We sell a range of hobby and teaching hardware, and our customers steer model cars and drive the joints of small teaching robots with it. They need a digital position servo with metal gears, in the standard size, that drops into the frames they already own.

1. Volume: 100,000 a year.
2. Torque: 2.48 N m at stall on 6.6 V (the 25 kg cm class). It must hold 3.3 kg continuously at the end of a 24 mm horn.
3. Motion: 90° each side of neutral, at 261°/s unloaded on 6.6 V. The position must be known at switch-on.
4. Free play at the output: 1° at most.
5. Frame: an opening of 41.2 × 21 mm, with M4 screws on 49 × 10 mm. The mounting face is 27.8 mm above the base. The output axis is on the long centre line, 10.2 mm from the middle of the screw pattern.
6. Overall: no more than 60 mm long and 50 mm high.
7. Horn: a standard 25-tooth spline, 5.9 mm across, with an M3 screw that enters 5 mm.
8. Supply: 4.8 to 6.6 V, 3 A at most.
9. Lead: three cores, at least 250 mm long, leaving low at the output end. It has a JR-pattern plug for 0.64 mm pins at 2.54 mm pitch, and survives a 40 N pull.
10. Mass: 70 g at most.
11. Environment: dust and splashes, IP54.

The maker is a general small-mechanism firm. It and its suppliers cast, stamp, machine, mould plastics, rubber and metal powder, cut gears, extrude, heat-treat, plate, assemble electronics and buy catalogue parts.

---

**What 2.48 N m asks of a 41 × 21 mm opening**

A brushed motor 16 mm across and 20 mm long fits the opening standing up. It gives 15 mN m at stall and 11,900 rpm on 6.6 V, and draws 2.9 A. With about a tenth lost in each of four meshes (0.9⁴ ≈ 0.65), the ratio must be 2.48 / (0.015 × 0.65) = 254. The speed is then 11,900 / 254 = 46.9 rpm, or 281°/s, less what friction takes. A winding for 11,100 rpm and 2.7 A would give 262°/s and leave friction only 1°/s. The motor therefore has 7% fewer turns of the same wire, which raises speed and current alike and keeps the stall torque.

The continuous load is 3.3 × 9.81 × 0.024 = 0.78 N m, about a third of stall. I rate the servo at 0.8 N m.

**Choices that set the layout**

| Question | Chosen | Alternative | Why it loses |
|---|---|---|---|
| Stages | Four spur meshes | Three | Each needs 6.3 : 1. A 13-tooth, module 0.5 last pinion then wants a wheel 41 mm across |
| Axes | Gears folded onto two pins | A separate axis for each gear | Centres add up to 39.5 mm; with the end wheel and motor that makes 56 mm |
| Output support | Bearings below and above the wheel | Two stacked above it | 310 N × (5.3 + 2.5) / 2.5 = 967 N on the nearer one, against 258 N |
| Position sensor | Potentiometer on the output | Sensor on the third gear | That gear turns 471° over the travel, so one turn is ambiguous at switch-on |
| Middle of the case | Aluminium | Nylon | Nylon insulates the motor, which makes 19 W at stall |

The motor stands at x = −10.7 mm from the middle of the case, under the end pin. The centre pin is at −1.4 and the output at 10.2.

**Four meshes in 8 mm of height**

| Mesh | Teeth | Module | Wheel torque at stall |
|---|---|---|---|
| Motor to first | 10 : 52 | 0.3 | 0.07 N m |
| First to second | 11 : 50 | 0.3 | 0.28 N m |
| Second to third | 9 : 37 | 0.4 | 1.05 N m |
| Third to output | 13 : 34 | 0.5 | 2.48 N m |

Gears that pass over each other are set 0.3 mm apart: 0.2 mm of end play and 0.1 mm to spare. The second wheel is a hat, whose drum covers the post that holds the end pin, so post and gear share the same height.

The third wheel's teeth carry 1.05 / 0.00748 = 140 N. A 25° pressure angle and outward shift thicken their roots, which I estimate at 310 MPa. Hard-drawn bronze has a proof stress of 430 MPa.

The last mesh carries 2.48 / 0.00839 = 296 N along the pitch line, about 310 N along the tooth's normal. The output gear is therefore hardened right through and has 0.25 mm root fillets. I estimate 860 MPa at the root, against a yield of about 1,200.

The pins are hardened 1.5 mm needle rollers. The top of a pin puts up to 255 N into the cover. Bare, it would press the nylon at 255 / (1.5 × 1.85) = 92 MPa; a brass bush 4.5 mm across, bearing over 1.65 mm between the chamfers, brings that to 34 MPa.

**An output shaft with a sensor through its bearing**

The lower 6 × 10 × 2.5 mm bearing is sunk into the underside of the output gear and sits on a hollow post of the deck. The potentiometer's 4 mm shaft passes through the post's 4.2 mm bore into a slot in the gear, with 0.02 mm of play on the blade. Train backlash thus stays outside the measurement.

The standing ring of each bearing is pressed on eight crush ribs. The turning rings slide on the gear, so no press force goes through the balls.

**A case clamped by four screws**

The 1.6 × 34 mm screws clamp the bottom lip, sleeve, deck and top cover face on face. The rims keep a 0.1 mm seam and carry nothing. A 0.6 mm cord ring in each joint is squeezed to 0.45 mm. Small O-rings seal the shaft and the screw shanks.

**Materials and processes at 100,000 a year**

| Piece | Material | Process | What it asks of the shape |
|---|---|---|---|
| Sleeve | Aluminium 6063-T6 | Extruded, sawn, milled, anodised | One section throughout; seats cut from the ends |
| Covers, deck | PA6-GF30 | Moulded | 0.6° draft on the covers' main walls, no side slides |
| Output gear | Stainless 420 | Metal injection moulded, tapped, hardened, seats ground | Teeth, spline and slot all along the axis |
| Pinions 1 to 3 | 16MnCr5 | Turned, hobbed, case-hardened | One end turned down to stubs for the wheel |
| First wheel | 42CrMo4 | Turned, broached, hobbed, blackened | Flat disc |
| Second wheel | Brass C360 | Turned, broached, hobbed | Brim open to the hob |
| Third wheel | Phosphor bronze | Turned, broached, hobbed | Flat disc |
| Motor pinion | Brass C360 | Turned, hobbed | Through bore |
| Bushes | Brass C360 | Turned, knurled | Worked from the thrust face |
| Grommet | NBR | Moulded | Passage cored along the lead |
| Label | PET | Die-cut | Flat |
| Board | FR4 | Etched and placed on a panel | Follows the sleeve's bay |

Motor, potentiometer, bearings, pins, O-rings, screws and the plugged lead are bought. Nylon covers keep the mass down; aluminium is used only where heat must leave.

**Lead and wires**

The flat lead has three 22 AWG cores and passes a grommet in the sleeve's end wall. The grommet's tongue, 3.5 mm high when free, is clamped to 3.0 mm between the bottom cover and the board, to keep the pull off the solder joints. Two wires run to the motor and three to the potentiometer, with slack for lifting the board out.

**Assembly and service**

1. Press the pinions into their wheels and onto the motor; lay the shaft's O-ring in the cover, then press the bushes, bearings and end pin into cover and deck.
2. Screw the potentiometer under the deck. Slide in the first gear, drop the centre pin through it and screw on the motor.
3. Lower the deck into the sleeve and lay the ring round it. Add the second gear, the output gear and the third gear, grease them, and fit the top cover.
4. Solder the five wires at the open lower end; seat the board and grommet.
5. Fit the bottom cover with its rings, drive the four screws and apply the label.

For service, the same four screws open both ends.

**Check against the brief**

| Need | Verdict |
|---|---|
| 100,000 a year | The processes suit it; capacity isn't shown until cycle times and mould cavities are worked out |
| 2.48 N m at stall | Torque reached by calculation; missed as a repeatable load, because the lower bearing sees 258 N against a static rating of about 220 N. Both output bearings must be larger, rated above the 350 and 240 N listed below; gears, pins, post and cover have to be worked out again round them, for the same loads |
| 3.3 kg at 24 mm | 0.78 N m against 0.8 rated, a rating still to be proved: the motor draws 0.91 A and makes 0.91² × 6.6 / 2.9 = 1.9 W; motor temperature and the nylon's creep to be tested |
| ±90°, 261°/s | Travel met: absolute sensor with 220° of track. Position at switch-on missed if the unpowered horn is turned off the track; the output needs a hard stop between 90° and 110° each side, to be worked out for stall together with the bearings, which take its push too. Speed to be tested: 281°/s is calculated without friction, which may take 281 − 261 = 20°/s, or 7%. The winding has only 0.1 A left to make up for more |
| Free play 1° | About 0.7° estimated; to be tested |
| Frame and screws | Sizes met: case 40.6 × 20.4 mm, 4.5 mm holes on 49 × 10 mm, ears 27.8 mm up, output on the centre line 10.2 mm from the middle; passing the grommet's nose through a closed opening to be tested |
| 60 × 50 mm overall | Met: 54.5 mm long, 45.2 mm high with the spline |
| Horn | Met: 25 teeth, 5.9 mm, M3 tapped 5 mm deep, including a 0.4 mm countersink |
| 4.8 to 6.6 V, 3 A | 2.9 A at stall. Reversed outright at full speed, the motor's own voltage would make the surge about 2 × 2.9 = 5.8 A. The controller's firmware must therefore first short the motor, whose braking current stays in the bridge, until the potentiometer shows it at rest, and then raise the drive gradually. From rest the supply gives a nominal 2.9 A, to be tested; a winding 4% low in resistance would pass 3 A, so its tolerance must be fixed or the current limited. Each reversal is delayed slightly. At 4.8 V the stall torque is 2.48 × 4.8 / 6.6 = 1.8 N m |
| Lead | About 300 mm, leaving 7 mm above the base at the output end, correct plug; 40 N pull to be tested |
| 70 g | Estimated at 60 to 65 g without the larger bearings and hard stop; to be worked out again with them, and weighed |
| IP54 | To be tested |

**Trade-offs and open points**

- Until the bearings are changed, hard stalls mark the lower bearing's races. With the side load of a 24 mm horn it can see about 350 N, and the upper one about 240 N, which is also over its rating. At the continuous load the lower one sees about 110 N.
- The bronze wheel's flanks yield and bed in at stall. It wears first; how much free play that adds has to be tested.
- The centre pin is highly stressed at stall: an estimated 1,050 to 1,300 MPa, against a yield of 1,600 or more.
- The deck's post reaches an estimated 74 MPa at stall, against about 85 for warm nylon.
- There is no brake, and as yet no hard stop. Motor current and friction hold the position, and the controller is to limit the travel.
- The heights that set the seal gland can add up to about 0.06 mm either way, a large part of the 0.15 mm squeeze. If the 0.09 mm left at worst leaks in the IP54 test, those heights need closer tolerances.
- The grommet's rubber nose stands 5.3 mm out from the sleeve, so it has to bend as the servo goes into a closed opening.

The model that follows still lacks the larger bearings and the hard stop. Both hold up its release, because each cures a missed need. So does the firmware, which isn't written yet.

design.py (build123d, millimetres) builds the pieces and their assembly, and ends with product, the parts list, where each made piece names the folder of its shop programs. Its other words: bodies: what moves as one, the first standing still; joins: how the copies of a body hold; joints: a tree, each at 0 in the pose drawn; couples: gears, screws, belts and cables; cables: drawn only; order: each copy with the way it comes from, and how far; show: about six seconds of the product at work; yearly: how many are made in a year; spec: the ratings, loads, sizes and flows of such a product; drives: what moves each axis; tools: tool points with their payload. Part 1 of 2:

FILE: design.py
"""Standard-size digital servo of the 25 kg cm class: four metal spur stages, two ball bearings, aluminium sleeve."""

import math
from typing import NamedTuple

from build123d import *


UP = (Align.CENTER, Align.CENTER, Align.MIN)
DOWN = (Align.CENTER, Align.CENTER, Align.MAX)
DRAFT = 0.6  # degrees, on moulded walls
LEAD_IN = 0.3
SMALL_LEAD_IN = 0.1  # on the finer bores and edges
BLEND = 0.4  # inside corners of the mouldings
CRUSH_R, CRUSH = 0.4, 0.04  # crush ribs in the moulded seats, and how far each is pressed in
SEAT_PLAY, SEAT_RIBS = 0.02, 8  # a side, between the ribs of a bearing's seat

# Case. The screws clamp bottom lip, sleeve, deck and top cover face on face; the covers' rims carry nothing.
CASE_L, CASE_W, CASE_H = 40.6, 20.4, 39
BOTTOM_H = 5.5
SEAM = 0.1  # between each cover's rim and the sleeve
SLEEVE_L, SLEEVE_W, SLEEVE_H, SLEEVE_R = 40.2, 20, 22.1, 1.2
SLEEVE_Z = BOTTOM_H + SEAM
SLEEVE_TOP = SLEEVE_Z + SLEEVE_H
JOINT_Z = SLEEVE_TOP + SEAM  # underside of the ears
SCREW_X, SCREW_Y = 17.55, 7.4
TAPPING_D, TAPPING_PITCH, CASE_SCREW_L, CASE_THREAD_L = 1.6, 0.7, 34, 8
CASE_HEAD_D, CASE_HEAD_H = 4, 1.4
SCREW_CLEAR, SCREW_PILOT = 1.7, 1.35
SPIGOT_L, SPIGOT_W, SPIGOT_R = 38.1, 17.8, 1.2  # deck and bottom lip, which enter the sleeve
SPIGOT_PLAY = 0.05  # a side
CORD = 0.6  # of the two case rings
GLAND_W, GLAND_H = 0.8, 0.45  # the stretched cord is squeezed by 24% and fills 76%
GROOVE_H = GLAND_H - SEAM

# Axes, all upright on the centre plane
OUTPUT_X = 10.2
CENTRE_X = OUTPUT_X - 11.6
MOTOR_X = CENTRE_X - 9.3  # motor and end pin
TRAVEL = 90  # degrees each side of neutral
STALL_TORQUE = 2.48  # N m at 6.6 V

# Top cover, heights above its rim
TOP_R = 0.7
TOP_WALL, ROOF = 1.2, 1.8  # the roof carries the pins, 255 N at stall
SHOULDER_H, SHOULDER_CHAMFER = 9.2, 0.55
PLATEAU_H, PLATEAU_W, PLATEAU_R, PLATEAU_CHAMFER = CASE_H - JOINT_Z, 18.8, 2.3, 0.9
PLATEAU_END = -19.5
STEP_D, STEP_H, STEP_CHAMFER = 13.4, 11.8, 0.45
BOSS_D, BOSS_H, BOSS_EDGE = 10.8, 12.8, 0.3
SHAFT_HOLE = 6.2
EAR_L, EAR_T, EAR_R, EAR_EDGE = 54.5, 2.5, 2, 0.2
MOUNT_L, MOUNT_W, MOUNT_D, MOUNT_SLOT = 49, 10, 4.5, 3  # standard servo mount, 49 x 10
RIB_T, RIB_H, RIB_R, RIB_END = 1.1, 1, 0.4, 26.8
LABEL_X, LABEL_L, LABEL_W, LABEL_R, LABEL_T = -5, 14.4, 15.2, 2, 0.2
LABEL_PLAY, LABEL_RECESS_R = 0.35, 1.2
PILOT_TOP, SCREW_BOSS_D, WHEEL_ROOM = 8.5, 4.1, 0.2  # beside the output wheel a boss keeps two screw diameters
GRIP_X, GRIP_Y = 16.5, 6.3  # crush ribs that centre the cover on the deck's pads
SEAT_WALL = 1.2  # round the bearing and the bushes

# Sleeve
SLEEVE_WALL = 1.2
POCKET_D = 16.3  # round the motor
CHANNEL_D = 2.4  # for the case screws
BAY_END, BAY_FRONT, BAY_W = -4.5, SCREW_X + CHANNEL_D / 2, 2 * SCREW_Y + CHANNEL_D
PORT_RIB = 1.1
LEDGE_XS, LEDGE_W, LEDGE_H = (0, 12.4), 1.2, 0.9  # ribs along the bay, milled back to seat the board
DIE_R = 0.4  # least radius of the profile
DECK_SINK, LIP_SINK = 2.2, 0.8  # milled recesses, top and bottom
NOTCH_W, NOTCH_H = 5.6, 2.9

# Bottom cover, which fits either way round
BOTTOM_R, BOTTOM_EDGE, BOTTOM_WALL, FLOOR = 0.9, 0.3, 2.2, 1.5
CORNER, CORNER_H, CORNER_R, CORNER_WALL = 5, 1.45, 1.2, 1.2  # recesses for the screw heads
SCREW_CORD, SCREW_RING_SEAT_D, SCREW_RING_SEAT_H = 0.5, 2.4, 0.7  # seals on the screw's plain shank
TUBE_D = 4.4  # round each screw
PROP_L, PROP_W, PROP_GAP = 1.8, 1.2, 0.1  # two props under the board
SADDLE_X, SADDLE_T, SADDLE_W, SADDLE_H = 15.8, 2, 9.2, 5.3  # clamps the grommet's tongue against the board

# Deck, heights above its underside
DECK_Z, DECK_T = SLEEVE_TOP - DECK_SINK, 2.8
PAD_H, PAD_LEG, PAD_TIP = 4.1, 4.2, 0.9  # three-cornered pads, on which the cover's screw bosses bear
END_POST_D, END_HOOD_D, END_SEAT_D = 7, 4.7, 3.4  # carries the foot of the end pin, whose top stands in the cover's bush
SOCKET_GRIP = 0.025  # across the flats of the end pin's socket
WINDOW_X, WINDOW_H = 1, 4.1  # the first wheel reaches the motor pinion here
PINION_ROOM = 4.2
MOTOR_PILOT_D, MOTOR_PILOT_H = 5.04, 0.9  # closed all round the motor's boss, it sets the first mesh
OUTPUT_POST_H, OUTPUT_POST_BORE = 7, 4.2
POST_FLARE_R, POST_FLAT = 1.6, 3.35  # the post's foot flares into the plate, and is flat where the first wheel passes
MOTOR_HEAD_D, MOTOR_HEAD_Z = 3.8, 2  # DIN 974, for M1.6 pan heads
FENCE_T, FENCE_H = 1.2, 3  # clocks the potentiometer
POT_BOSS_D, POT_PILOT_TOP = 4.2, 0.6
SPRUE_X, SPRUE_D, SPRUE_CUT_D = 17.2, 2, 1.8  # the sprue's stub hangs free beside the potentiometer, clear of every fit


class Teeth(NamedTuple):
    """Involute spur teeth."""

    module: float
    count: int
    shift: float
    topped: float = 0  # off the tip diameter
    pressure_angle: float = 20
    backlash: float = 0.02  # off each tooth
    root_fillet: float = 0  # of moulded teeth; a hob leaves its own

    @property
    def tip_d(self):
        return round(self.module * (self.count + 2 + 2 * self.shift) - self.topped, 2)

    @property
    def root_d(self):
        return self.module * (self.count - 2.5 + 2 * self.shift)


# Gear train, 254 : 1. The fast meshes have the most backlash, which hardly reaches the output; that has 0.7 degrees in all.
MOTOR_TEETH = Teeth(0.3, 10, 0.35)
WHEEL_1 = Teeth(0.3, 52, -0.35, backlash=0.06)
PINION_1, WHEEL_2 = Teeth(0.3, 11, 0.35), Teeth(0.3, 50, 0.15, backlash=0.04)
PINION_2, WHEEL_3 = Teeth(0.4, 9, 0.15, pressure_angle=25), Teeth(0.4, 37, 0.1, pressure_angle=25, backlash=0.03)  # thick roots, for the bronze wheel
PINION_3, OUTPUT_TEETH = Teeth(0.5, 13, 0.2, backlash=0.01), Teeth(0.5, 34, -0.5, topped=0.2, root_fillet=0.25)
STUB_1, STUB_2, STUB_3 = 3.4, 3.7, 6.3  # each pinion's end is turned down to stubs of teeth
KEY_DEPTH = 0.15  # how far the wheel's broached bore reaches between the stubs
STUB_PRESS, WHEEL_3_MOUTH = 0.03, 6.7
PIN_D, PIN_PLAY = 1.5, 0.015
PINION_BORE = PIN_D + PIN_PLAY
PINION_1_BORE = PINION_BORE + 0.015  # its steel wheel, pressed on, closes it by that much
CENTRE_PIN_L, END_PIN_L = 11.8, 7.8
BUSH_D, BUSH_L, BUSH_PRESS = 4.5, 2, 0.04  # reamed to the pins' own size, a push fit that holds their ends square
BUSH_NOSE_D, BUSH_PROUD = 2.8, 0.15  # the gears' thrust face
END_PLAY = 0.2  # of the gears between their thrust faces
PASSING = END_PLAY + 0.1  # between gears that pass over each other

# The stack, heights above the floor, with each gear resting on its lower thrust face
WHEEL_1_T, WHEEL_2_T, WHEEL_3_T = 0.8, 1.2, 1.8
DRUM_D, DRUM_H = 10.2, 4.25
DRUM_BORE, DRUM_WEB = 8, 1.4
GEAR_1_Z = DECK_Z + DECK_T + BUSH_PROUD
GEAR_2_Z = GEAR_1_Z + WHEEL_1_T + PASSING
PINION_2_Z = GEAR_2_Z + DRUM_H - DRUM_WEB
PINION_3_Z = GEAR_2_Z + WHEEL_2_T + PASSING
STACK_TOP = GEAR_2_Z + DRUM_H + PASSING + WHEEL_3_T
PINION_1_L, PINION_2_L, PINION_3_L = PINION_3_Z - GEAR_1_Z, STACK_TOP - PINION_2_Z, STACK_TOP - PINION_3_Z
MOTOR_PINION_Z, MOTOR_PINION_L, MOTOR_PINION_PRESS = 27.4, 1.9, 0.02
DECK_BUSH_Z, COVER_BUSH_Z = GEAR_1_Z - BUSH_L, STACK_TOP + END_PLAY
PIN_TOP = COVER_BUSH_Z + BUSH_L - 0.15  # room for the tolerance of the stack

# Output gear, heights above its underside
OUTPUT_Z, OUTPUT_PLAY = 30.1, 0.15
HUB_D, HUB_H, OUTPUT_WHEEL_T, TOOTH_CHAMFER = 12.6, 0.7, 3, 0.2
COLLAR_D, COLLAR_H = 6.8, 6.2
SPLINE_D, SPLINE_ROOT, SPLINE_TEETH, SPLINE_FROM = 5.9, 5.35, 25, 10  # standard 25T servo spline
SPLINE_LAND, SPLINE_CHAMFER, SPLINE_RUN_OUT, OUTPUT_H = 0.2, 0.55, 0.8, 15.1
HORN_THREAD, HORN_PITCH, HORN_THREAD_L, HORN_DRILL_L, HORN_SINK = 3, 0.5, 5, 6.5, 3.8  # M3 horn screw
RELIEF_D, RELIEF_H = 8.6, 0.2  # clears the inner ring
SLOT_L, SLOT_W, SLOT_EYE, SLOT_TOP = 4.8, 1.52, 2.4, 5.5  # slides over the potentiometer's blade, and puts no thrust on it

# Ball bearings MR106 and the shaft's O-ring
BEARING_BORE, BEARING_D, BEARING_T, RING_T = 6, 10, 2.5, 0.55
BALL_D, BALLS = 1.1, 11
# The standing rings are pressed into the mouldings; the output slides into the other two, so that no press works through the balls.
JOURNAL_D, RING_SEAT_D = BEARING_BORE - 0.006, BEARING_D + 0.005  # g5 and H6
SHAFT_CORD, SHAFT_RING_SEAT_D, SHAFT_RING_SEAT_H = 1, 7.6, 1.15
UPPER_BEARING_Z = OUTPUT_Z + COLLAR_H + OUTPUT_PLAY  # shut in between the cover's shoulder and the output's collar
BEARING_SEAT_Z = UPPER_BEARING_Z + BEARING_T

# Motor
UNIT_PLAY = 0.05  # under the shafts of motor and potentiometer
MOTOR_D, MOTOR_L, MOTOR_CAP_D, MOTOR_CAP_L = 16, 19, 14.6, 1
MOTOR_BOSS_D, MOTOR_BOSS_H, MOTOR_SHAFT = 5, 0.8, 1.5
MOTOR_SCREW_Y, MOTOR_THREAD, MOTOR_TAPPED, MOTOR_SCREW_L = 5.5, 1.6, 3, 4
MOTOR_TAG_Y, MOTOR_TAG_L = 5.5, 2
ARMATURE_D, ARMATURE_L, ARMATURE_Z, AIR_GAP, COMMUTATOR_D = 11, 9, -9.5, 0.3, 3.5

# Potentiometer
POT_W, POT_H, POT_SHAFT, POT_BLADE, POT_SHAFT_L = 11, 6, 4, 1.5, 9.6
POT_LUG_X, POT_LUG_T = -7.9, 1.5
POT_TAG_X, POT_TAG_PITCH, POT_TAG_L = 3.5, 2.5, 2.5
POT_SCREW_L, POT_HEAD_D, POT_HEAD_H = 6, 3.04, 1.33

# Board, in the case's x and y; every wire is soldered from its outer, lower face
BOARD_FROM, BOARD_TO, BOARD_Z, BOARD_T, BOARD_PLAY = -3.2, 17.4, 8.3, 1, 0.2
BOARD_W = BAY_W - 2 * BOARD_PLAY
LEAD_PAD_X, LEAD_PAD_PITCH = 13, 1.6
POT_PAD_X, POT_PAD_Y, POT_PAD_PITCH = 14, -5.4, 1.5
MOTOR_PAD_X, MOTOR_PAD_Y = 5.6, 4.5

# Lead, grommet and plug
CORE_D, CORE_WEB, WIRE_D, SENSE_D = 1.4, 0.6, 1, 0.8
LEAD_Z = BOTTOM_H + (SEAM + NOTCH_H) / 2
NECK_SQUEEZE, LEAD_GRIP = 0.12, 0.1  # the grommet is that much proud of its notch all round, and tight on the lead
TONGUE_X, TONGUE_SQUEEZE = 14.5, 0.25  # squeezed from both sides, the grommet's tongue anchors the lead and holds the board in its seat
LOOP_X, LOOP_R = 4.5, 2.6  # slack in the potentiometer's wires; like the motor's, they let the board come out by 15 mm
FLANGE_W, FLANGE_H, FLANGE_T = 7.2, 3.6, 1.1
NOSE_L, NOSE_ROOT_W, NOSE_TIP_W, NOSE_TIP_H = 5.3, 6.6, 5.6, 2.8
PLUG_L, PLUG_W, PLUG_T, PLUG_PITCH, PLUG_BEVEL = 14.5, 7.9, 2.7, 2.54, 0.5  # JR servo plug, for 0.64 square pins
PLUG_GRIP_L, PLUG_GRIP_T, PLUG_ROOM, PLUG_NOSE, CONTACT_L = 5, 3, 1.9, 0.8, 11
COIL_TURN, COIL_LEAN = 34, 22
COIL_CENTRE, COIL_R, COIL_GROWTH, COIL_DEPTH, COIL_SKEW = (9.1, 9.6), 9, 1.7, -5.5, 1.7


# ---------------------------------------------------------------- outlines that pieces share


def polar(radius, angle):
    return radius * math.cos(angle), radius * math.sin(angle)


def screw_places():
    return GridLocations(2 * SCREW_X, 2 * SCREW_Y, 2, 2)


def ledge_places():
    return Locations(*[(x, side * (BAY_W - LEDGE_H) / 2) for x in LEDGE_XS for side in (1, -1)])


def spigot_outline(grow=0.0):
    with BuildSketch() as outline:
        RectangleRounded(SPIGOT_L + 2 * grow, SPIGOT_W + 2 * grow, SPIGOT_R + grow)
    return outline.sketch


def gear_room():
    """The top cover's inside: its screw bosses come as near to the output wheel and the second wheel as these allow."""
    with BuildSketch() as outline:
        with Locations((OUTPUT_X, 0)):
            Circle(OUTPUT_TEETH.tip_d / 2 + WHEEL_ROOM)
        with Locations((MOTOR_X, 0)):
            Circle(WHEEL_2.tip_d / 2 + WHEEL_ROOM)
        Rectangle(2 * SCREW_X - SCREW_BOSS_D, SPIGOT_W + 2 * SPIGOT_PLAY)
        Rectangle(SPIGOT_L + 2 * SPIGOT_PLAY, 2 * SCREW_Y - SCREW_BOSS_D)
        fillet([v for v in outline.vertices() if abs(v.X) > SPIGOT_L / 2 or abs(v.Y) > SPIGOT_W / 2], BLEND)
    return outline.sketch


def plateau_outline(inset=0.0):
    radius = PLATEAU_W / 2 - inset
    with BuildSketch() as outline:
        with Locations((OUTPUT_X, 0)):
            Circle(radius)
            Rectangle(OUTPUT_X - PLATEAU_END - inset, 2 * radius, align=(Align.MAX, Align.CENTER))
        fillet(outline.vertices().group_by(Axis.X)[0], PLATEAU_R - inset)
    return outline.sketch


def board_outline():
    """It follows the sleeve's bay, past the motor's pocket and the two screw ports."""
    with BuildSketch() as outline:
        with Locations(((BOARD_FROM + BOARD_TO) / 2, 0)):
            Rectangle(BOARD_TO - BOARD_FROM, BOARD_W)
        with Locations((MOTOR_X, 0)):
            Circle(POCKET_D / 2 + SLEEVE_WALL + BOARD_PLAY, mode=Mode.SUBTRACT)
        with Locations((SCREW_X, SCREW_Y), (SCREW_X, -SCREW_Y)):
            Circle(CHANNEL_D / 2 + PORT_RIB + BOARD_PLAY, mode=Mode.SUBTRACT)
    return outline.sketch


def lead_outline():
    """The grommet's passage, for the flat lead's three cores and the webs between them."""
    with BuildSketch() as outline:
        Rectangle(2 * CORE_D, CORE_WEB)
        for side in (-1, 0, 1):
            with Locations((side * CORE_D, 0)):
                Circle((CORE_D - LEAD_GRIP) / 2)
    return outline.sketch


def gear_outline(teeth):
    """All teeth of a gear, the first one on +x."""
    pressure = math.radians(teeth.pressure_angle)
    pitch_r, root_r, tip_r = teeth.module * teeth.count / 2, teeth.root_d / 2, teeth.tip_d / 2
    base_r = pitch_r * math.cos(pressure)
    thickness = teeth.module * (math.pi / 2 + 2 * teeth.shift * math.tan(pressure)) - teeth.backlash

    def half_angle(radius):
        roll = math.acos(min(base_r / radius, 1))
        return thickness / (2 * pitch_r) + math.tan(pressure) - pressure - math.tan(roll) + roll

    foot_r = max(base_r, root_r)
    with BuildSketch() as tooth:
        with BuildLine():
            for side in (1, -1):
                ThreePointArc(*[polar(r, side * half_angle(r)) for r in (foot_r, (foot_r + tip_r) / 2, tip_r)])
                Line((0, 0), polar(foot_r, side * half_angle(foot_r)))
            ThreePointArc(*[polar(tip_r, side * half_angle(tip_r)) for side in (1, 0, -1)])
        make_face()
        Circle(root_r - 0.1, mode=Mode.SUBTRACT)
    with BuildSketch() as outline:
        Circle(root_r)
        with PolarLocations(0, teeth.count):
            add(tooth.sketch)
        if teeth.root_fillet:
            fillet([v for v in outline.vertices() if math.hypot(v.X, v.Y) < root_r + 0.01], teeth.root_fillet)
    return outline.sketch


def keyed_bore(teeth, stub_d):
    """The broached bore of a wheel, a press fit on its pinion's stubs."""
    with BuildSketch() as outline:
        add(gear_outline(teeth))
        Circle((stub_d - STUB_PRESS) / 2, mode=Mode.INTERSECT)
        Circle(stub_d / 2 - KEY_DEPTH)
    return outline.sketch


def spline_outline():
    step = 2 * math.pi / SPLINE_TEETH
    land = SPLINE_LAND / SPLINE_D
    tooth = [(SPLINE_ROOT, land / 2 - step / 2), (SPLINE_D, -land), (SPLINE_D, land), (SPLINE_ROOT, step / 2 - land / 2)]
    with BuildSketch() as outline:
        Polygon(*[polar(d / 2, k * step + angle) for k in range(SPLINE_TEETH) for d, angle in tooth], align=None)
    return outline.sketch


def sleeve_section():
    """The extruded profile: a motor pocket with a screw channel behind it, and a bay with two open screw ports and four ledges."""
    with BuildSketch() as pocket:
        with Locations((MOTOR_X, 0)):
            Circle(POCKET_D / 2)
        with Locations((-SCREW_X, 0)):
            SlotCenterToCenter(2 * SCREW_Y, CHANNEL_D, rotation=90)
        horns = [v for v in pocket.vertices() if abs(v.X + SCREW_X - CHANNEL_D / 2) < 0.01 and abs(v.Y) < SCREW_Y - 0.1]
        fillet(horns, DIE_R)
    with BuildSketch() as bay:
        with Locations((BAY_END, 0)):
            Rectangle(BAY_FRONT - BAY_END, BAY_W, align=(Align.MIN, Align.CENTER))
        with ledge_places():
            Rectangle(LEDGE_W, LEDGE_H, mode=Mode.SUBTRACT)
        with Locations((MOTOR_X, 0)):
            Circle(POCKET_D / 2 + SLEEVE_WALL, mode=Mode.SUBTRACT)
        with Locations((SCREW_X, SCREW_Y), (SCREW_X, -SCREW_Y)):
            Circle(CHANNEL_D / 2 + PORT_RIB, mode=Mode.SUBTRACT)
            Circle(CHANNEL_D / 2 - 0.05)
        for side in (1, -1):
            with Locations(Location((SCREW_X, side * SCREW_Y), side * 45)):
                Rectangle(CHANNEL_D + PORT_RIB, CHANNEL_D * 0.7, align=(Align.MAX, Align.CENTER))
        fillet([v for v in bay.vertices() if math.hypot(v.X - BAY_FRONT + 0.05, abs(v.Y) - SCREW_Y) > 0.01], DIE_R)
    with BuildSketch() as section:
        RectangleRounded(SLEEVE_L, SLEEVE_W, SLEEVE_R)
        add(pocket.sketch, mode=Mode.SUBTRACT)
        add(bay.sketch, mode=Mode.SUBTRACT)
    return section.sketch


def crush_rib(length):
    """It stands on z = 0, and its top is tapered to lead in."""
    with BuildPart() as rib:
        Cylinder(CRUSH_R, length - 2 * LEAD_IN, align=UP)
        with Locations((0, 0, length)):
            Cone(CRUSH_R, CRUSH_R / 2, 2 * LEAD_IN, align=DOWN)
    return rib.part


def at_height(z, sketch):
    return Plane.XY.offset(z) * sketch


def face_at(part, z):
    """The largest flat face at that height."""
    return max((f for f in part.faces().filter_by(Axis.Z) if abs(f.center().Z - z) < 0.01), key=lambda f: f.area)


def rims(part, z, diameter, x=0.0):
    """The round edges of that diameter, at that height, about the axis at x."""
    return [e for e in part.edges().filter_by(GeomType.CIRCLE) if abs(2 * e.radius - diameter) < 0.02 and (e.arc_center - Vector(x, 0, z)).length < 0.01]


# ---------------------------------------------------------------- case


def make_top_cover():
    """Origin: the middle of its rim."""
    ceiling, seat_top, bush_z = PLATEAU_H - ROOF, BEARING_SEAT_Z - JOINT_Z, COVER_BUSH_Z - JOINT_Z
    boss_foot, pad_top, plateau_front = bush_z + BUSH_PROUD, DECK_Z + PAD_H - JOINT_Z, OUTPUT_X + PLATEAU_W / 2
    with BuildPart() as ears:
        with BuildSketch():
            RectangleRounded(EAR_L, CASE_W, EAR_R)
            with GridLocations(MOUNT_L, MOUNT_W, 2, 2):
                Circle(MOUNT_D / 2, mode=Mode.SUBTRACT)
            with GridLocations(EAR_L, MOUNT_W, 2, 2):
                Rectangle(EAR_L - MOUNT_L, MOUNT_SLOT, mode=Mode.SUBTRACT)
        extrude(amount=EAR_T, taper=DRAFT)
        fillet(ears.faces().sort_by(Axis.Z)[-1].edges(), EAR_EDGE)
        for side in (1, -1):
            rise = Vector(side * (CASE_L / 2 - RIB_END), 0, RIB_H)
            with BuildSketch(Plane((side * RIB_END, 0, EAR_T), x_dir=(0, -side, 0), z_dir=rise)):
                RectangleRounded(RIB_T, 1.6 * RIB_H, RIB_R, align=(Align.CENTER, Align.MAX))
            extrude(amount=rise.length + TOP_WALL / 2)
    with BuildPart() as cover:
        # outside: shoulder, plateau, label recess and the two steps round the shaft
        with BuildSketch():
            RectangleRounded(CASE_L, CASE_W, TOP_R)
        extrude(amount=SHOULDER_H, taper=DRAFT)
        chamfer(cover.faces().sort_by(Axis.Z)[-1].edges(), SHOULDER_CHAMFER)
        add(ears.part)
        extrude(at_height(SHOULDER_H, plateau_outline()), PLATEAU_H - SHOULDER_H, taper=DRAFT)
        chamfer(cover.faces().sort_by(Axis.Z)[-1].edges(), PLATEAU_CHAMFER)
        with BuildSketch(Plane.XY.offset(PLATEAU_H)):
            with Locations((LABEL_X, 0)):
                RectangleRounded(LABEL_L + 2 * LABEL_PLAY, LABEL_W + 2 * LABEL_PLAY, LABEL_RECESS_R)
        extrude(amount=-LABEL_T, mode=Mode.SUBTRACT)
        for diameter, top in ((STEP_D, STEP_H), (BOSS_D, BOSS_H)):
            with Locations((OUTPUT_X, 0, PLATEAU_H)):
                Cylinder(diameter / 2, top - PLATEAU_H, align=UP)
        chamfer(rims(cover.part, STEP_H, STEP_D, OUTPUT_X), STEP_CHAMFER)
        fillet(rims(cover.part, BOSS_H, BOSS_D, OUTPUT_X), BOSS_EDGE)
        # inside: groove for the case ring, rebate over the deck, gear room with a screw boss in each corner
        extrude(spigot_outline(GLAND_W), GROOVE_H, mode=Mode.SUBTRACT)
        extrude(spigot_outline(SPIGOT_PLAY), pad_top, mode=Mode.SUBTRACT)
        with BuildSketch(Plane.XY.offset(pad_top)):
            add(gear_room())
        extrude(amount=SHOULDER_H - TOP_WALL - pad_top, taper=DRAFT, mode=Mode.SUBTRACT)
        with BuildSketch(Plane.XY.offset(SHOULDER_H - TOP_WALL)):
            with Locations(((PLATEAU_END + plateau_front) / 2, 0)):
                SlotOverall(plateau_front - PLATEAU_END - 2 * TOP_WALL, PLATEAU_W - 2 * TOP_WALL)
        extrude(amount=ceiling - SHOULDER_H + TOP_WALL, taper=DRAFT, mode=Mode.SUBTRACT)
        fillet(face_at(cover.part, ceiling).edges(), BLEND)
        with Locations((0, 0, pad_top)):
            with screw_places():
                Cylinder(SCREW_PILOT / 2, PILOT_TOP - pad_top, align=UP, mode=Mode.SUBTRACT)
                Cone(SCREW_PILOT / 2 + 0.2, SCREW_PILOT / 2, LEAD_IN, align=UP, mode=Mode.SUBTRACT)
        with Locations(Location((0, 0, pad_top), (180, 0, 0))):
            for x, y in ((GRIP_X, SPIGOT_W / 2 + CRUSH_R - CRUSH), (SPIGOT_L / 2 + CRUSH_R - CRUSH, GRIP_Y)):
                with GridLocations(2 * x, 2 * y, 2, 2):
                    add(crush_rib(pad_top - GROOVE_H))
        # seats of the two pin bushes, the bearing and the shaft ring
        with Locations((CENTRE_X, 0, boss_foot), (MOTOR_X, 0, boss_foot)):
            Cylinder(BUSH_D / 2 + SEAT_WALL, ceiling - boss_foot, align=UP)
            Cylinder((BUSH_D - BUSH_PRESS) / 2, BUSH_L - BUSH_PROUD, align=UP, mode=Mode.SUBTRACT)
        with Locations((OUTPUT_X, 0, boss_foot)):
            Cylinder(BEARING_D / 2 + SEAT_WALL, ceiling - boss_foot, align=UP)
            Cylinder(BEARING_D / 2 + SEAT_PLAY, seat_top - boss_foot, align=UP, mode=Mode.SUBTRACT)
            Cylinder(SHAFT_RING_SEAT_D / 2, seat_top + SHAFT_RING_SEAT_H - boss_foot, align=UP, mode=Mode.SUBTRACT)
            Cylinder(SHAFT_HOLE / 2, BOSS_H, align=UP, mode=Mode.SUBTRACT)
        chamfer(rims(cover.part, boss_foot, BEARING_D + 2 * SEAT_PLAY, OUTPUT_X), LEAD_IN)
        chamfer(rims(cover.part, seat_top, SHAFT_RING_SEAT_D, OUTPUT_X), SMALL_LEAD_IN)
        chamfer([e for x in (CENTRE_X, MOTOR_X) for e in rims(cover.part, boss_foot, BUSH_D - BUSH_PRESS, x)], SMALL_LEAD_IN)
        with Locations(Location((OUTPUT_X, 0, seat_top), (180, 0, 0))):
            with PolarLocations(BEARING_D / 2 + CRUSH_R - CRUSH, SEAT_RIBS):
                add(crush_rib(seat_top - boss_foot - LEAD_IN))
    return cover.part


def make_label():
    with BuildPart() as label:
        with BuildSketch():
            RectangleRounded(LABEL_L, LABEL_W, LABEL_R)
        extrude(amount=LABEL_T)
    return label.part


def make_sleeve():
    """Origin: the middle of its lower face."""
    with BuildPart() as sleeve:
        extrude(sleeve_section(), SLEEVE_H)
        extrude(spigot_outline(SPIGOT_PLAY), LIP_SINK, mode=Mode.SUBTRACT)
        extrude(at_height(SLEEVE_H, spigot_outline(SPIGOT_PLAY)), -DECK_SINK, mode=Mode.SUBTRACT)
        with ledge_places():
            Box(LEDGE_W + 2 * DIE_R, LEDGE_H, BOARD_Z + BOARD_T - SLEEVE_Z, align=UP, mode=Mode.SUBTRACT)
        with Locations((SLEEVE_L / 2, 0, 0)):
            Box(4 * SLEEVE_WALL, NOTCH_W, NOTCH_H, align=UP, mode=Mode.SUBTRACT)
    return sleeve.part


def make_bottom_cover():
    """Origin: the middle of its underside."""
    lip_top, room_l, room_w = SLEEVE_Z + LIP_SINK, CASE_L - 2 * BOTTOM_WALL, CASE_W - 2 * BOTTOM_WALL
    with BuildPart() as room:
        with BuildSketch(Plane.XY.offset(lip_top)):
            Rectangle(room_l, room_w)
            with screw_places():
                Circle(TUBE_D / 2, mode=Mode.SUBTRACT)
            with GridLocations(0, room_w, 1, 2):
                Rectangle(PROP_L, 2 * PROP_W, mode=Mode.SUBTRACT)
        extrude(amount=FLOOR - lip_top, taper=DRAFT)
        with BuildSketch():
            with GridLocations(CASE_L, CASE_W, 2, 2):
                RectangleRounded(2 * (CORNER + CORNER_WALL), 2 * (CORNER + CORNER_WALL), CORNER_R + CORNER_WALL)
        extrude(amount=CORNER_H + FLOOR, mode=Mode.SUBTRACT)
        fillet(face_at(room.part, FLOOR).edges(), BLEND)
    with BuildPart() as cover:
        with BuildSketch(Plane.XY.offset(BOTTOM_H)):
            RectangleRounded(CASE_L, CASE_W, BOTTOM_R)
        extrude(amount=-BOTTOM_H, taper=DRAFT)
        fillet(cover.faces().sort_by(Axis.Z)[0].edges(), BOTTOM_EDGE)
        with BuildSketch():
            with GridLocations(CASE_L, CASE_W, 2, 2):
                RectangleRounded(2 * CORNER, 2 * CORNER, CORNER_R)
        extrude(amount=CORNER_H, mode=Mode.SUBTRACT)
        # groove for the case ring, and the lip that bears on the floor of the sleeve's recess
        extrude(at_height(BOTTOM_H, spigot_outline(GLAND_W)), -GROOVE_H, mode=Mode.SUBTRACT)
        extrude(at_height(lip_top, spigot_outline()), BOTTOM_H - GROOVE_H - lip_top)
        chamfer(cover.faces().sort_by(Axis.Z)[-1].edges(), SMALL_LEAD_IN)
        add(room.part, mode=Mode.SUBTRACT)
        # props for the board; a saddle and a gap in the lip for the grommet, at both ends
        with GridLocations(0, room_w - PROP_W, 1, 2):
            with Locations((0, 0, lip_top)):
                Box(PROP_L, PROP_W, BOARD_Z - PROP_GAP - lip_top, align=UP)
        with BuildSketch(Plane.XY.offset(FLOOR)):
            with GridLocations(2 * SADDLE_X, 0, 2, 1):
                RectangleRounded(SADDLE_T, SADDLE_W, BLEND)
        extrude(amount=SADDLE_H - FLOOR, taper=DRAFT)
        with Locations((CASE_L / 2, 0, BOTTOM_H), (-CASE_L / 2, 0, BOTTOM_H)):
            Box(3 * BOTTOM_WALL, FLANGE_W + 0.2, lip_top, align=UP, mode=Mode.SUBTRACT)
        with screw_places():
            Cylinder(SCREW_RING_SEAT_D / 2, CORNER_H + SCREW_RING_SEAT_H, align=UP, mode=Mode.SUBTRACT)
            Cylinder(SCREW_CLEAR / 2, lip_top, align=UP, mode=Mode.SUBTRACT)
    return cover.part


def deck_window():
    """The motor's pilot, carried up through the plate on the first wheel's side as far as the hood of the end post."""
    with BuildPart() as window:
        with Locations((MOTOR_X, 0)):
            Cylinder(MOTOR_PILOT_D / 2, DECK_T, align=UP)
        with Locations((MOTOR_X, 0, DECK_T)):
            Cone(MOTOR_PILOT_D / 2, END_HOOD_D / 2, WINDOW_H - DECK_T, align=UP)
        with Locations((MOTOR_X + WINDOW_X - 0.1, 0)):
            Box(END_POST_D, END_POST_D, WINDOW_H, align=(Align.MIN, Align.CENTER, Align.MIN), mode=Mode.INTERSECT)
    return window.part


def make_deck():
    """Origin: the middle of its underside, against which motor and potentiometer are screwed."""
    shoulder, bush_z, pin_z = OUTPUT_Z - DECK_Z, DECK_BUSH_Z - DECK_Z, PIN_TOP - END_PIN_L - DECK_Z
    boss_h, seat_h = POT_H - POT_LUG_T, PINION_2_Z - DECK_Z
    with BuildPart() as deck:
        extrude(spigot_outline(), DECK_T)
        chamfer(deck.faces().sort_by(Axis.Z)[0].edges(), SMALL_LEAD_IN)
        with BuildSketch(Plane.XY.offset(DECK_T)):
            x, y = SPIGOT_L / 2, SPIGOT_W / 2
            Polygon((x, y), (x - PAD_LEG, y), (x - PAD_LEG, y - PAD_TIP), (x - PAD_TIP, y - PAD_LEG), (x, y - PAD_LEG), align=None)
            mirror(about=Plane.YZ)
            mirror(about=Plane.XZ)
            add(spigot_outline(), mode=Mode.INTERSECT)
        extrude(amount=PAD_H - DECK_T)
        with screw_places():
            Cylinder(SCREW_CLEAR / 2, PAD_H, align=UP, mode=Mode.SUBTRACT)
        # hollow, ribbed post for the lower bearing
        with Locations((OUTPUT_X, 0)):
            Cylinder(COLLAR_D / 2, shoulder, align=UP)
            Cylinder(BEARING_BORE / 2 - SEAT_PLAY, OUTPUT_POST_H, align=UP)
            Cone(OUTPUT_POST_BORE / 2 + 0.07, OUTPUT_POST_BORE / 2, OUTPUT_POST_H, align=UP, mode=Mode.SUBTRACT)
        chamfer(rims(deck.part, OUTPUT_POST_H, BEARING_BORE - 2 * SEAT_PLAY, OUTPUT_X), 2 * SMALL_LEAD_IN)
        fillet(rims(deck.part, DECK_T, COLLAR_D, OUTPUT_X), POST_FLARE_R)
        with BuildSketch(Plane.XZ):
            with Locations((OUTPUT_X - POST_FLAT, DECK_T)):
                RectangleRounded(2 * POST_FLARE_R, OUTPUT_POST_H, BLEND / 2, align=(Align.MAX, Align.MIN))
        extrude(amount=COLLAR_D / 2 + POST_FLARE_R, both=True, mode=Mode.SUBTRACT)
        with Locations((OUTPUT_X, 0, shoulder)):
            with PolarLocations(BEARING_BORE / 2 - CRUSH_R + CRUSH, SEAT_RIBS):
                add(crush_rib(OUTPUT_POST_H - shoulder - 2 * SMALL_LEAD_IN))
        # seat of the bush, with a dimple in which the centre pin stands
        with Locations((CENTRE_X, 0, bush_z)):
            Cylinder((BUSH_D - BUSH_PRESS) / 2, BUSH_L, align=UP, mode=Mode.SUBTRACT)
            Cylinder(PIN_D / 2 + 0.1, DECK_BUSH_Z - PIN_TOP + CENTRE_PIN_L, align=DOWN, mode=Mode.SUBTRACT)
        chamfer(rims(deck.part, DECK_T, BUSH_D - BUSH_PRESS, CENTRE_X), SMALL_LEAD_IN)
        # post over the motor pinion, open toward the first wheel; the flats of a six-sided socket grip the end pin
        with BuildSketch(Plane.XY.offset(DECK_T)):
            with Locations((MOTOR_X, 0)):
                Circle(END_POST_D / 2)
            with Locations((MOTOR_X + WINDOW_X, 0)):
                Rectangle(END_POST_D, 2 * END_POST_D, align=(Align.MIN, Align.CENTER), mode=Mode.SUBTRACT)
        extrude(amount=seat_h - PASSING - DECK_T, taper=DRAFT)
        with Locations((MOTOR_X, 0, WINDOW_H)):
            Cone(END_HOOD_D / 2, END_HOOD_D / 2 - 0.05, seat_h - PASSING - WINDOW_H, align=UP)
            Cylinder(END_SEAT_D / 2, seat_h - WINDOW_H, align=UP)
        with BuildSketch(Plane.XY.offset(pin_z)):
            with Locations((MOTOR_X, 0)):
                RegularPolygon((PIN_D - SOCKET_GRIP) / 2, 6, major_radius=False)
        extrude(amount=END_PIN_L, mode=Mode.SUBTRACT)
        with Locations((MOTOR_X, 0, seat_h)):
            Cone(PIN_D / 2 - SMALL_LEAD_IN, PIN_D / 2 + 2 * SMALL_LEAD_IN, LEAD_IN, align=DOWN, mode=Mode.SUBTRACT)
        with Locations((MOTOR_X, 0)):
            Cylinder(MOTOR_PILOT_D / 2, MOTOR_PILOT_H, align=UP, mode=Mode.SUBTRACT)
            Cylinder(PINION_ROOM / 2, WINDOW_H, align=UP, mode=Mode.SUBTRACT)
        add(deck_window(), mode=Mode.SUBTRACT)
        chamfer(rims(deck.part, 0, MOTOR_PILOT_D, MOTOR_X), SMALL_LEAD_IN)
        with Locations((MOTOR_X, MOTOR_SCREW_Y), (MOTOR_X, -MOTOR_SCREW_Y)):
            Cylinder(MOTOR_THREAD / 2 + 0.1, DECK_T, align=UP, mode=Mode.SUBTRACT)
            with Locations((0, 0, MOTOR_HEAD_Z)):
                Cylinder(MOTOR_HEAD_D / 2, DECK_T, align=UP, mode=Mode.SUBTRACT)
        # underneath: two fences and a screw boss for the potentiometer
        with Locations((OUTPUT_X, 0)):
            with GridLocations(0, POT_W + FENCE_T + 2 * SPIGOT_PLAY, 1, 2):
                Box(0.7 * POT_W, FENCE_T, FENCE_H, align=DOWN)
        chamfer(deck.edges().group_by(Axis.Z)[0].filter_by(Axis.X), LEAD_IN)
        with Locations((OUTPUT_X + POT_LUG_X, 0, -boss_h)):
            Cone(POT_BOSS_D / 2 - 0.05, POT_BOSS_D / 2, boss_h, align=UP)
            Cylinder(SCREW_PILOT / 2, boss_h + POT_PILOT_TOP, align=UP, mode=Mode.SUBTRACT)
            Cone(SCREW_PILOT / 2 + 0.2, SCREW_PILOT / 2, LEAD_IN, align=UP, mode=Mode.SUBTRACT)
        fillet(rims(deck.part, 0, POT_BOSS_D, OUTPUT_X + POT_LUG_X), BLEND / 2)
        # the sprue, cut off level with the screw boss
        with Locations((SPRUE_X, 0)):
            Cone(SPRUE_CUT_D / 2, SPRUE_D / 2, boss_h, align=DOWN)
    return deck.part


def make_grommet():
    """Origin: the lead's axis in the sleeve's outer face; the lead runs along x."""
    foot, wall = BOTTOM_H - LEAD_Z, SLEEVE_L / 2 - BAY_FRONT
    with BuildPart() as grommet:
        Box(wall, NOTCH_W + 2 * NECK_SQUEEZE, SEAM + NOTCH_H + 2 * NECK_SQUEEZE, align=(Align.MAX, Align.CENTER, Align.CENTER))
        with Locations((-wall - FLANGE_T, 0, foot), (0, 0, foot)):
            Box(FLANGE_T, FLANGE_W, FLANGE_H, align=(Align.MIN, Align.CENTER, Align.MIN))
        with Locations((-wall - FLANGE_T, 0, SADDLE_H - TONGUE_SQUEEZE - LEAD_Z)):
            Box(BAY_FRONT - FLANGE_T - TONGUE_X, NOTCH_W + 2 * NECK_SQUEEZE, BOARD_Z - SADDLE_H + 2 * TONGUE_SQUEEZE, align=(Align.MAX, Align.CENTER, Align.MIN))
        for x, width, height in ((FLANGE_T, NOSE_ROOT_W, FLANGE_H - 0.3), (NOSE_L, NOSE_TIP_W, NOSE_TIP_H)):
            with BuildSketch(Plane.YZ.offset(x)):
                with Locations((0, foot + height / 2)):
                    RectangleRounded(width, height, 0.5)
        loft()
        extrude(Plane.YZ * lead_outline(), SLEEVE_L / 2, both=True, mode=Mode.SUBTRACT)
    return grommet.part


def make_board():
    with BuildPart() as board:
        extrude(board_outline(), BOARD_T)
    return board.part


# ---------------------------------------------------------------- gear train


def pinion(teeth, length, bore, stub_d, stub_from, stub_l):
    """A steel pinion that runs on a pin; one end is turned down to stubs, which its wheel grips."""
    with BuildPart() as part:
        extrude(gear_outline(teeth), length)
        with BuildSketch(Plane.XY.offset(stub_from)):
            Circle(teeth.tip_d)
            Circle(stub_d / 2, mode=Mode.SUBTRACT)
        extrude(amount=stub_l, mode=Mode.SUBTRACT)
        Cylinder(bore / 2, length, align=UP, mode=Mode.SUBTRACT)
        chamfer([e for z in (0, length) for e in rims(part.part, z, bore)], SMALL_LEAD_IN)
    return part.part


def make_motor_pinion():
    with BuildPart() as part:
        extrude(gear_outline(MOTOR_TEETH), MOTOR_PINION_L)
        Cylinder((MOTOR_SHAFT - MOTOR_PINION_PRESS) / 2, MOTOR_PINION_L, align=UP, mode=Mode.SUBTRACT)
        chamfer(rims(part.part, 0, MOTOR_SHAFT - MOTOR_PINION_PRESS), SMALL_LEAD_IN)
    return part.part


def make_first_pinion():
    return pinion(PINION_1, PINION_1_L, PINION_1_BORE, STUB_1, 0, WHEEL_1_T)


def make_second_pinion():
    return pinion(PINION_2, PINION_2_L, PINION_BORE, STUB_2, 0, DRUM_WEB)


def make_third_pinion():
    return pinion(PINION_3, PINION_3_L, PINION_BORE, STUB_3, PINION_3_L - WHEEL_3_T, WHEEL_3_T)


def make_first_wheel():
    with BuildPart() as wheel:
        extrude(gear_outline(WHEEL_1), WHEEL_1_T)
        extrude(keyed_bore(PINION_1, STUB_1), WHEEL_1_T, mode=Mode.SUBTRACT)
    return wheel.part

def make_second_wheel():
    """A hat: its hollow drum covers the post of the end pin."""
    with BuildPart() as wheel:
        extrude(gear_outline(WHEEL_2), WHEEL_2_T)
        Cylinder(DRUM_D / 2, DRUM_H, align=UP)
        chamfer(rims(wheel.part, DRUM_H, DRUM_D), LEAD_IN)
        Cylinder(DRUM_BORE / 2, DRUM_H - DRUM_WEB, align=UP, mode=Mode.SUBTRACT)
        chamfer(rims(wheel.part, 0, DRUM_BORE), LEAD_IN)
        extrude(keyed_bore(PINION_2, STUB_2), DRUM_H, mode=Mode.SUBTRACT)
    return wheel.part


def make_third_wheel():
    with BuildPart() as wheel:
        extrude(gear_outline(WHEEL_3), WHEEL_3_T)
        extrude(keyed_bore(PINION_3, STUB_3), WHEEL_3_T, mode=Mode.SUBTRACT)
        with Locations((0, 0, WHEEL_3_T)):
            Cone(WHEEL_3_MOUTH / 2 - 1, WHEEL_3_MOUTH / 2, 1, align=DOWN, mode=Mode.SUBTRACT)
    return wheel.part


def output_body(shaft_d, seat_d):
    """Wheel, shaft and spline, with the two bearing seats at the given sizes."""
    with BuildPart() as spline:
        extrude(at_height(SPLINE_FROM, spline_outline()), OUTPUT_H - SPLINE_FROM)
        with Locations((0, 0, OUTPUT_H)):
            Cone(SPLINE_D / 2 - SPLINE_CHAMFER + OUTPUT_H, SPLINE_D / 2 - SPLINE_CHAMFER, OUTPUT_H, align=DOWN, mode=Mode.INTERSECT)
    with BuildPart() as wheel:
        with Locations((0, 0, HUB_H)):
            Cylinder(OUTPUT_TEETH.tip_d / 2 + 0.1, OUTPUT_WHEEL_T, align=UP)
        chamfer(wheel.edges().filter_by(GeomType.CIRCLE), TOOTH_CHAMFER + 0.1)
        extrude(gear_outline(OUTPUT_TEETH), COLLAR_H, mode=Mode.INTERSECT)
    with BuildPart() as gear:
        Cylinder(HUB_D / 2, HUB_H, align=UP)
        chamfer(rims(gear.part, 0, HUB_D), LEAD_IN)
        add(wheel.part)
        Cylinder(COLLAR_D / 2, COLLAR_H, align=UP)
        fillet(rims(gear.part, HUB_H + OUTPUT_WHEEL_T, COLLAR_D), LEAD_IN)
        Cylinder(shaft_d / 2, SPLINE_FROM, align=UP)
        with Locations((0, 0, SPLINE_FROM)):
            Cone(shaft_d / 2, SPLINE_ROOT / 2 - 0.05, SPLINE_RUN_OUT, align=UP)  # leads the bearing and the shaft ring on
        add(spline.part)
        Cylinder(seat_d / 2, BEARING_T, align=UP, mode=Mode.SUBTRACT)
        chamfer(rims(gear.part, 0, seat_d), LEAD_IN)
        Cylinder(RELIEF_D / 2, BEARING_T + RELIEF_H, align=UP, mode=Mode.SUBTRACT)
        with BuildSketch():
            SlotOverall(SLOT_L, SLOT_W)
            Circle(SLOT_EYE / 2)
        extrude(amount=SLOT_TOP, mode=Mode.SUBTRACT)
        chamfer(face_at(gear.part, BEARING_T + RELIEF_H).inner_wires()[0].edges(), 2 * SMALL_LEAD_IN)
    return gear.part


def make_output_gear():
    with BuildPart() as gear:
        add(output_body(JOURNAL_D, RING_SEAT_D))
        core = HORN_THREAD - HORN_PITCH
        with Locations((0, 0, OUTPUT_H)):
            CounterSinkHole(HORN_THREAD / 2, HORN_SINK / 2, HORN_THREAD_L, counter_sink_angle=90)
            Cylinder(core / 2, HORN_DRILL_L, align=DOWN, mode=Mode.SUBTRACT)
        with Locations((0, 0, OUTPUT_H - HORN_DRILL_L)):
            Cone(0, core / 2, 0.3 * core, align=DOWN, mode=Mode.SUBTRACT)
    return gear.part


def make_pin_bush():
    # Its outside is knurled, and drawn plain
    with BuildPart() as bush:
        Cylinder(BUSH_D / 2, BUSH_L - BUSH_PROUD, align=UP)
        with Locations((0, 0, BUSH_L)):
            Cone(BUSH_D / 2, BUSH_NOSE_D / 2, BUSH_PROUD, align=DOWN)
        Cylinder(PIN_D / 2, BUSH_L, align=UP, mode=Mode.SUBTRACT)
        chamfer(rims(bush.part, 0, BUSH_D) + rims(bush.part, BUSH_L, PIN_D), SMALL_LEAD_IN)
    return bush.part


# ---------------------------------------------------------------- bought parts


def needle(length):
    with BuildPart() as pin:
        Cylinder(PIN_D / 2, length, align=UP)
        chamfer(pin.edges().filter_by(GeomType.CIRCLE), 0.15)
    return pin.part


def make_centre_pin():
    return needle(CENTRE_PIN_L)


def make_end_pin():
    return needle(END_PIN_L)


def make_inner_ring():
    with BuildPart() as ring:
        Cylinder(BEARING_BORE / 2 + RING_T, BEARING_T, align=UP)
        Cylinder(BEARING_BORE / 2, BEARING_T, align=UP, mode=Mode.SUBTRACT)
        with Locations((0, 0, BEARING_T / 2)):
            Torus((BEARING_BORE + BEARING_D) / 4, BALL_D / 2 + 0.02, mode=Mode.SUBTRACT)
    return ring.part


def make_outer_ring():
    # The balls and their cage are one solid with this ring
    pitch_r = (BEARING_BORE + BEARING_D) / 4
    with BuildPart() as ring:
        Cylinder(BEARING_D / 2, BEARING_T, align=UP)
        Cylinder(BEARING_D / 2 - RING_T, BEARING_T, align=UP, mode=Mode.SUBTRACT)
        with BuildSketch(Plane.XY.offset(BEARING_T / 2)):
            Circle(pitch_r + 0.2)
            Circle(pitch_r - 0.2, mode=Mode.SUBTRACT)
        extrude(amount=0.15, both=True)
        with Locations((0, 0, BEARING_T / 2)):
            with PolarLocations(pitch_r, BALLS, start_angle=15):
                Sphere(BALL_D / 2)
    return ring.part


def make_motor_can():
    """Origin: the middle of its front face."""
    with BuildPart() as can:
        Cylinder(MOTOR_D / 2, MOTOR_L, align=DOWN)
        fillet(rims(can.part, 0, MOTOR_D), 0.6)
        Cylinder(MOTOR_BOSS_D / 2, MOTOR_BOSS_H, align=UP)
        Cylinder(MOTOR_CAP_D / 2, MOTOR_L + MOTOR_CAP_L, align=DOWN)
        with Locations((0, 0, -MOTOR_L - MOTOR_CAP_L)):
            Cylinder(MOTOR_BOSS_D / 2, MOTOR_BOSS_H, align=DOWN)  # rear bearing
            with GridLocations(0, 2 * MOTOR_TAG_Y, 1, 2):
                Box(0.3, 1.6, MOTOR_TAG_L, align=DOWN)
        with Locations((0, 0, -MOTOR_L)):
            Cylinder(MOTOR_SHAFT / 2 + 0.02, MOTOR_L + MOTOR_BOSS_H, align=UP, mode=Mode.SUBTRACT)
        with Locations((0, 0, 1 - MOTOR_L)):
            Cylinder(ARMATURE_D / 2 + AIR_GAP, MOTOR_L - MOTOR_TAPPED - 1.3, align=UP, mode=Mode.SUBTRACT)  # between the magnets
        with GridLocations(0, 2 * MOTOR_SCREW_Y, 1, 2):
            Cylinder(MOTOR_THREAD / 2, MOTOR_TAPPED, align=DOWN, mode=Mode.SUBTRACT)
    return can.part


def make_motor_rotor():
    with BuildPart() as rotor:
        with Locations((0, 0, UNIT_PLAY - MOTOR_L)):
            Cylinder(MOTOR_SHAFT / 2, MOTOR_L - UNIT_PLAY + MOTOR_PINION_Z + MOTOR_PINION_L - DECK_Z, align=UP)
        chamfer(rotor.edges().group_by(Axis.Z)[-1], SMALL_LEAD_IN)
        with BuildSketch(Plane.XY.offset(ARMATURE_Z)):
            Circle(ARMATURE_D / 2)
            with PolarLocations(ARMATURE_D / 2, 3):
                Rectangle(ARMATURE_D / 2, 1.2, mode=Mode.SUBTRACT)  # slots between the three poles
        extrude(amount=ARMATURE_L / 2, both=True)
        with Locations((0, 0, ARMATURE_Z)):
            Cylinder(0.38 * ARMATURE_D, ARMATURE_L + 2.6)  # winding
            Cylinder(COMMUTATOR_D / 2, MOTOR_L + ARMATURE_Z - 1.2, align=DOWN)
    return rotor.part


def make_pot_body():
    """Origin: the shaft's axis in the face that lies on the deck."""
    with BuildPart() as body:
        with BuildSketch():
            RectangleRounded(POT_W, POT_W, 1.5)
        extrude(amount=-POT_H)
        with BuildSketch(Plane.XY.offset(-POT_H)):
            SlotCenterPoint((0, 0), (POT_LUG_X, 0), POT_BOSS_D)
            Rectangle(2 * POT_W, POT_W, align=(Align.MIN, Align.CENTER), mode=Mode.SUBTRACT)
            with Locations((POT_LUG_X, 0)):
                Circle(SCREW_CLEAR / 2, mode=Mode.SUBTRACT)
        extrude(amount=POT_LUG_T)
        Cylinder(POT_SHAFT / 2 + 0.02, POT_H - POT_LUG_T, align=DOWN, mode=Mode.SUBTRACT)
        with Locations((POT_TAG_X, 0, -POT_H)):
            with GridLocations(0, POT_TAG_PITCH, 1, 3):
                Box(0.3, 1.2, POT_TAG_L, align=DOWN)
    return body.part


def make_pot_shaft():
    with BuildPart() as shaft:
        Cylinder(POT_SHAFT / 2, POT_H - POT_LUG_T - UNIT_PLAY, align=DOWN)
        Cylinder(POT_SHAFT / 2, POT_SHAFT_L, align=UP)
        with Locations((0, 0, OUTPUT_Z + BEARING_T - DECK_Z)):
            with GridLocations(0, POT_BLADE + POT_SHAFT, 1, 2):
                Box(POT_SHAFT, POT_SHAFT, POT_SHAFT_L, align=UP, mode=Mode.SUBTRACT)
        chamfer(shaft.edges().group_by(Axis.Z)[-1].filter_by(Axis.X), LEAD_IN)
    return shaft.part


def pan_screw(diameter, length, head_d, head_h, tip_d, tip_l):
    with BuildPart() as screw:
        Cylinder(head_d / 2, head_h, align=UP)
        fillet(screw.edges().group_by(Axis.Z)[-1], 0.5 * head_h)
        Cylinder(diameter / 2, length - tip_l, align=DOWN)
        with Locations((0, 0, -length)):
            Cone(tip_d / 2, diameter / 2, tip_l, align=UP)
        with Locations((0, 0, head_h)):
            with PolarLocations(0, 2, angular_range=180):
                Box(diameter, 0.22 * diameter, 0.6 * head_h, align=DOWN, mode=Mode.SUBTRACT)  # cross recess
    return screw.part


def tapping_screw(length, head_d, head_h):
    return pan_screw(TAPPING_D, length, head_d, head_h, 0.2 * TAPPING_D, 0.8 * TAPPING_D)


def make_case_screw():
    return tapping_screw(CASE_SCREW_L, CASE_HEAD_D, CASE_HEAD_H)


def make_pot_screw():
    return tapping_screw(POT_SCREW_L, POT_HEAD_D, POT_HEAD_H)


def make_motor_screw():
    return pan_screw(MOTOR_THREAD, MOTOR_SCREW_L, 3.2, 1.3, 1.2, 0.2)


def o_ring(bore, cord):
    with BuildPart() as ring:
        Torus((bore + cord) / 2, cord / 2)
    return ring.part


def make_shaft_ring():
    return o_ring(BEARING_BORE, SHAFT_CORD)


def make_screw_ring():
    return o_ring(TAPPING_D, SCREW_CORD)


def make_case_ring():
    """A round O-ring, as it lies stretched round the deck or the lip."""
    with BuildPart() as ring:
        with BuildSketch(Plane.YZ):
            with Locations(((SPIGOT_W + CORD) / 2, 0)):
                Circle(CORD / 2)
        sweep(path=spigot_outline(CORD / 2).wire())
    return ring.part


def make_plug_shell():
    """Origin: the middle of the end that the lead enters; it points along x."""
    with BuildPart() as shell:
        Box(PLUG_L, PLUG_W, PLUG_T, align=(Align.MIN, Align.CENTER, Align.CENTER))
        chamfer(shell.edges().filter_by(Axis.X).group_by(Axis.Z)[0], PLUG_BEVEL)  # key
        Box(PLUG_GRIP_L, PLUG_W, PLUG_GRIP_T, align=(Align.MIN, Align.CENTER, Align.CENTER))
        with GridLocations(0, PLUG_PITCH, 1, 3):
            Box(PLUG_L - PLUG_NOSE, PLUG_ROOM, PLUG_ROOM, align=(Align.MIN, Align.CENTER, Align.CENTER), mode=Mode.SUBTRACT)
            Box(PLUG_L, 1, 1, align=(Align.MIN, Align.CENTER, Align.CENTER), mode=Mode.SUBTRACT)
            with Locations((0.62 * PLUG_L, 0, 0)):
                Box(2, PLUG_ROOM, PLUG_T, align=UP, mode=Mode.SUBTRACT)  # window at the latch's tip
            with Locations((0.47 * PLUG_L, 0, 0)):
                with GridLocations(0, PLUG_ROOM - 0.3, 1, 2):
                    Box(3, 0.3, PLUG_T, align=UP, mode=Mode.SUBTRACT)  # slits that free the latch
    return shell.part


def make_plug_contact():
    """Origin: its crimped end."""
    with BuildPart() as contact:
        Box(CONTACT_L, PLUG_ROOM, PLUG_ROOM, align=(Align.MIN, Align.CENTER, Align.CENTER))
        with Locations((CONTACT_L, 0, 0)):
            Box(CONTACT_L / 2, 0.7, 0.7, align=(Align.MAX, Align.CENTER, Align.CENTER), mode=Mode.SUBTRACT)
    return contact.part


# ---------------------------------------------------------------- the lead's way

COIL = Plane(Location((SLEEVE_L / 2 + NOSE_L, 0, LEAD_Z)) * Rot(0, 0, -COIL_TURN) * Rot(90 - COIL_LEAN, 0, 0))
# In the coil's plane: the red core's place, and the way from it to the brown one.
LEAD_START = [((5, 0.8, -2.7), (-1, 1, -3)), ((9.5, 2.2, -4.2), (-1, 1, -3)), ((14, 4, -5), (0, 0, -1))]
LEAD_WRAP = [
    ((2.2, -3.9, -4), (0, -1, -2)),
    ((6, -2.8, -1), (1, -1, -1)),
    ((8.3, 0.8, 0.3), (2, -1, 0)),
    ((9.5, 4.4, -1.2), (1, 0, 0)),
    ((10.3, 5.5, -5.2), (1, 0, 0)),
    ((11.5, 3.6, -9), (1, 0, 0)),
    ((13.6, -0.3, -10.5), (1, 0, 0)),
    ((16.1, -2.4, -7.6), (2, 1, 0)),
    ((17.6, -1.3, -2.8), (2, 1, 0)),
    ((17.7, 2.4, -0.2), (1, 0, 0)),
    ((16, 7.5, 0.5), (1, 0, 0)),
    ((14.2, 11.8, -0.8), (1, 0, 0)),
    ((13.7, 14.6, -4), (2, -1, 0)),
]
PLUG_AT, PLUG_WAY, PLUG_ACROSS = (14.4, 16.2, -9.5), (0.08, 0.1, -1), (2, -3, 0)


def coil_way(way):
    return COIL.from_local_coords(Vector(way)) - COIL.origin


def plug_place():
    along = coil_way(PLUG_WAY).normalized()
    return Location(Plane(COIL.from_local_coords(PLUG_AT), x_dir=along, z_dir=along.cross(coil_way(PLUG_ACROSS))))


def lead_core(side):
    """From the board through the grommet, round three loops and twice about them, to the plug. side: -1 orange, 0 red, 1 brown."""
    loops = []
    for step in range(22):
        angle = step * math.pi / 4
        u, v = polar(COIL_R + COIL_GROWTH * step / 8, angle)
        loops.append(((COIL_CENTRE[0] + u, COIL_CENTRE[1] + v, COIL_DEPTH + COIL_SKEW * math.cos(angle - math.pi / 3)), (0, 0, -1)))
    rows = LEAD_START + loops + LEAD_WRAP
    middle = [COIL.origin, *(COIL.from_local_coords(at) for at, _ in rows), plug_place().position]
    points = [COIL.origin + Vector(0, side * CORE_D, 0)]
    for before, here, after, (_, across) in zip(middle, middle[1:], middle[2:], rows):
        along = (after - before).normalized()
        points.append(here + along.cross(coil_way(across)).cross(along).normalized() * side * CORE_D)
    points.append((plug_place() * Pos(0, side * PLUG_PITCH, 0)).position)
    ways = [((b - a).normalized() + (c - b).normalized()).normalized() for a, b, c in zip(points, points[1:], points[2:])]
    into_plug = coil_way(PLUG_WAY).normalized()
    way = [
        ((LEAD_PAD_X - 0.4, side * LEAD_PAD_PITCH, BOARD_Z - CORE_D / 2 - 0.2), (1, 0.2 * -side, -0.4)),
        ((TONGUE_X, side * CORE_D, LEAD_Z), (1, 0, 0)),
        *zip(points, [(1, 0, 0), *ways, into_plug]),
        (points[-1] + into_plug * (PLUG_L - PLUG_NOSE - CONTACT_L), into_plug),
    ]
    return [["frame", list(at), list(to)] for at, to in way]
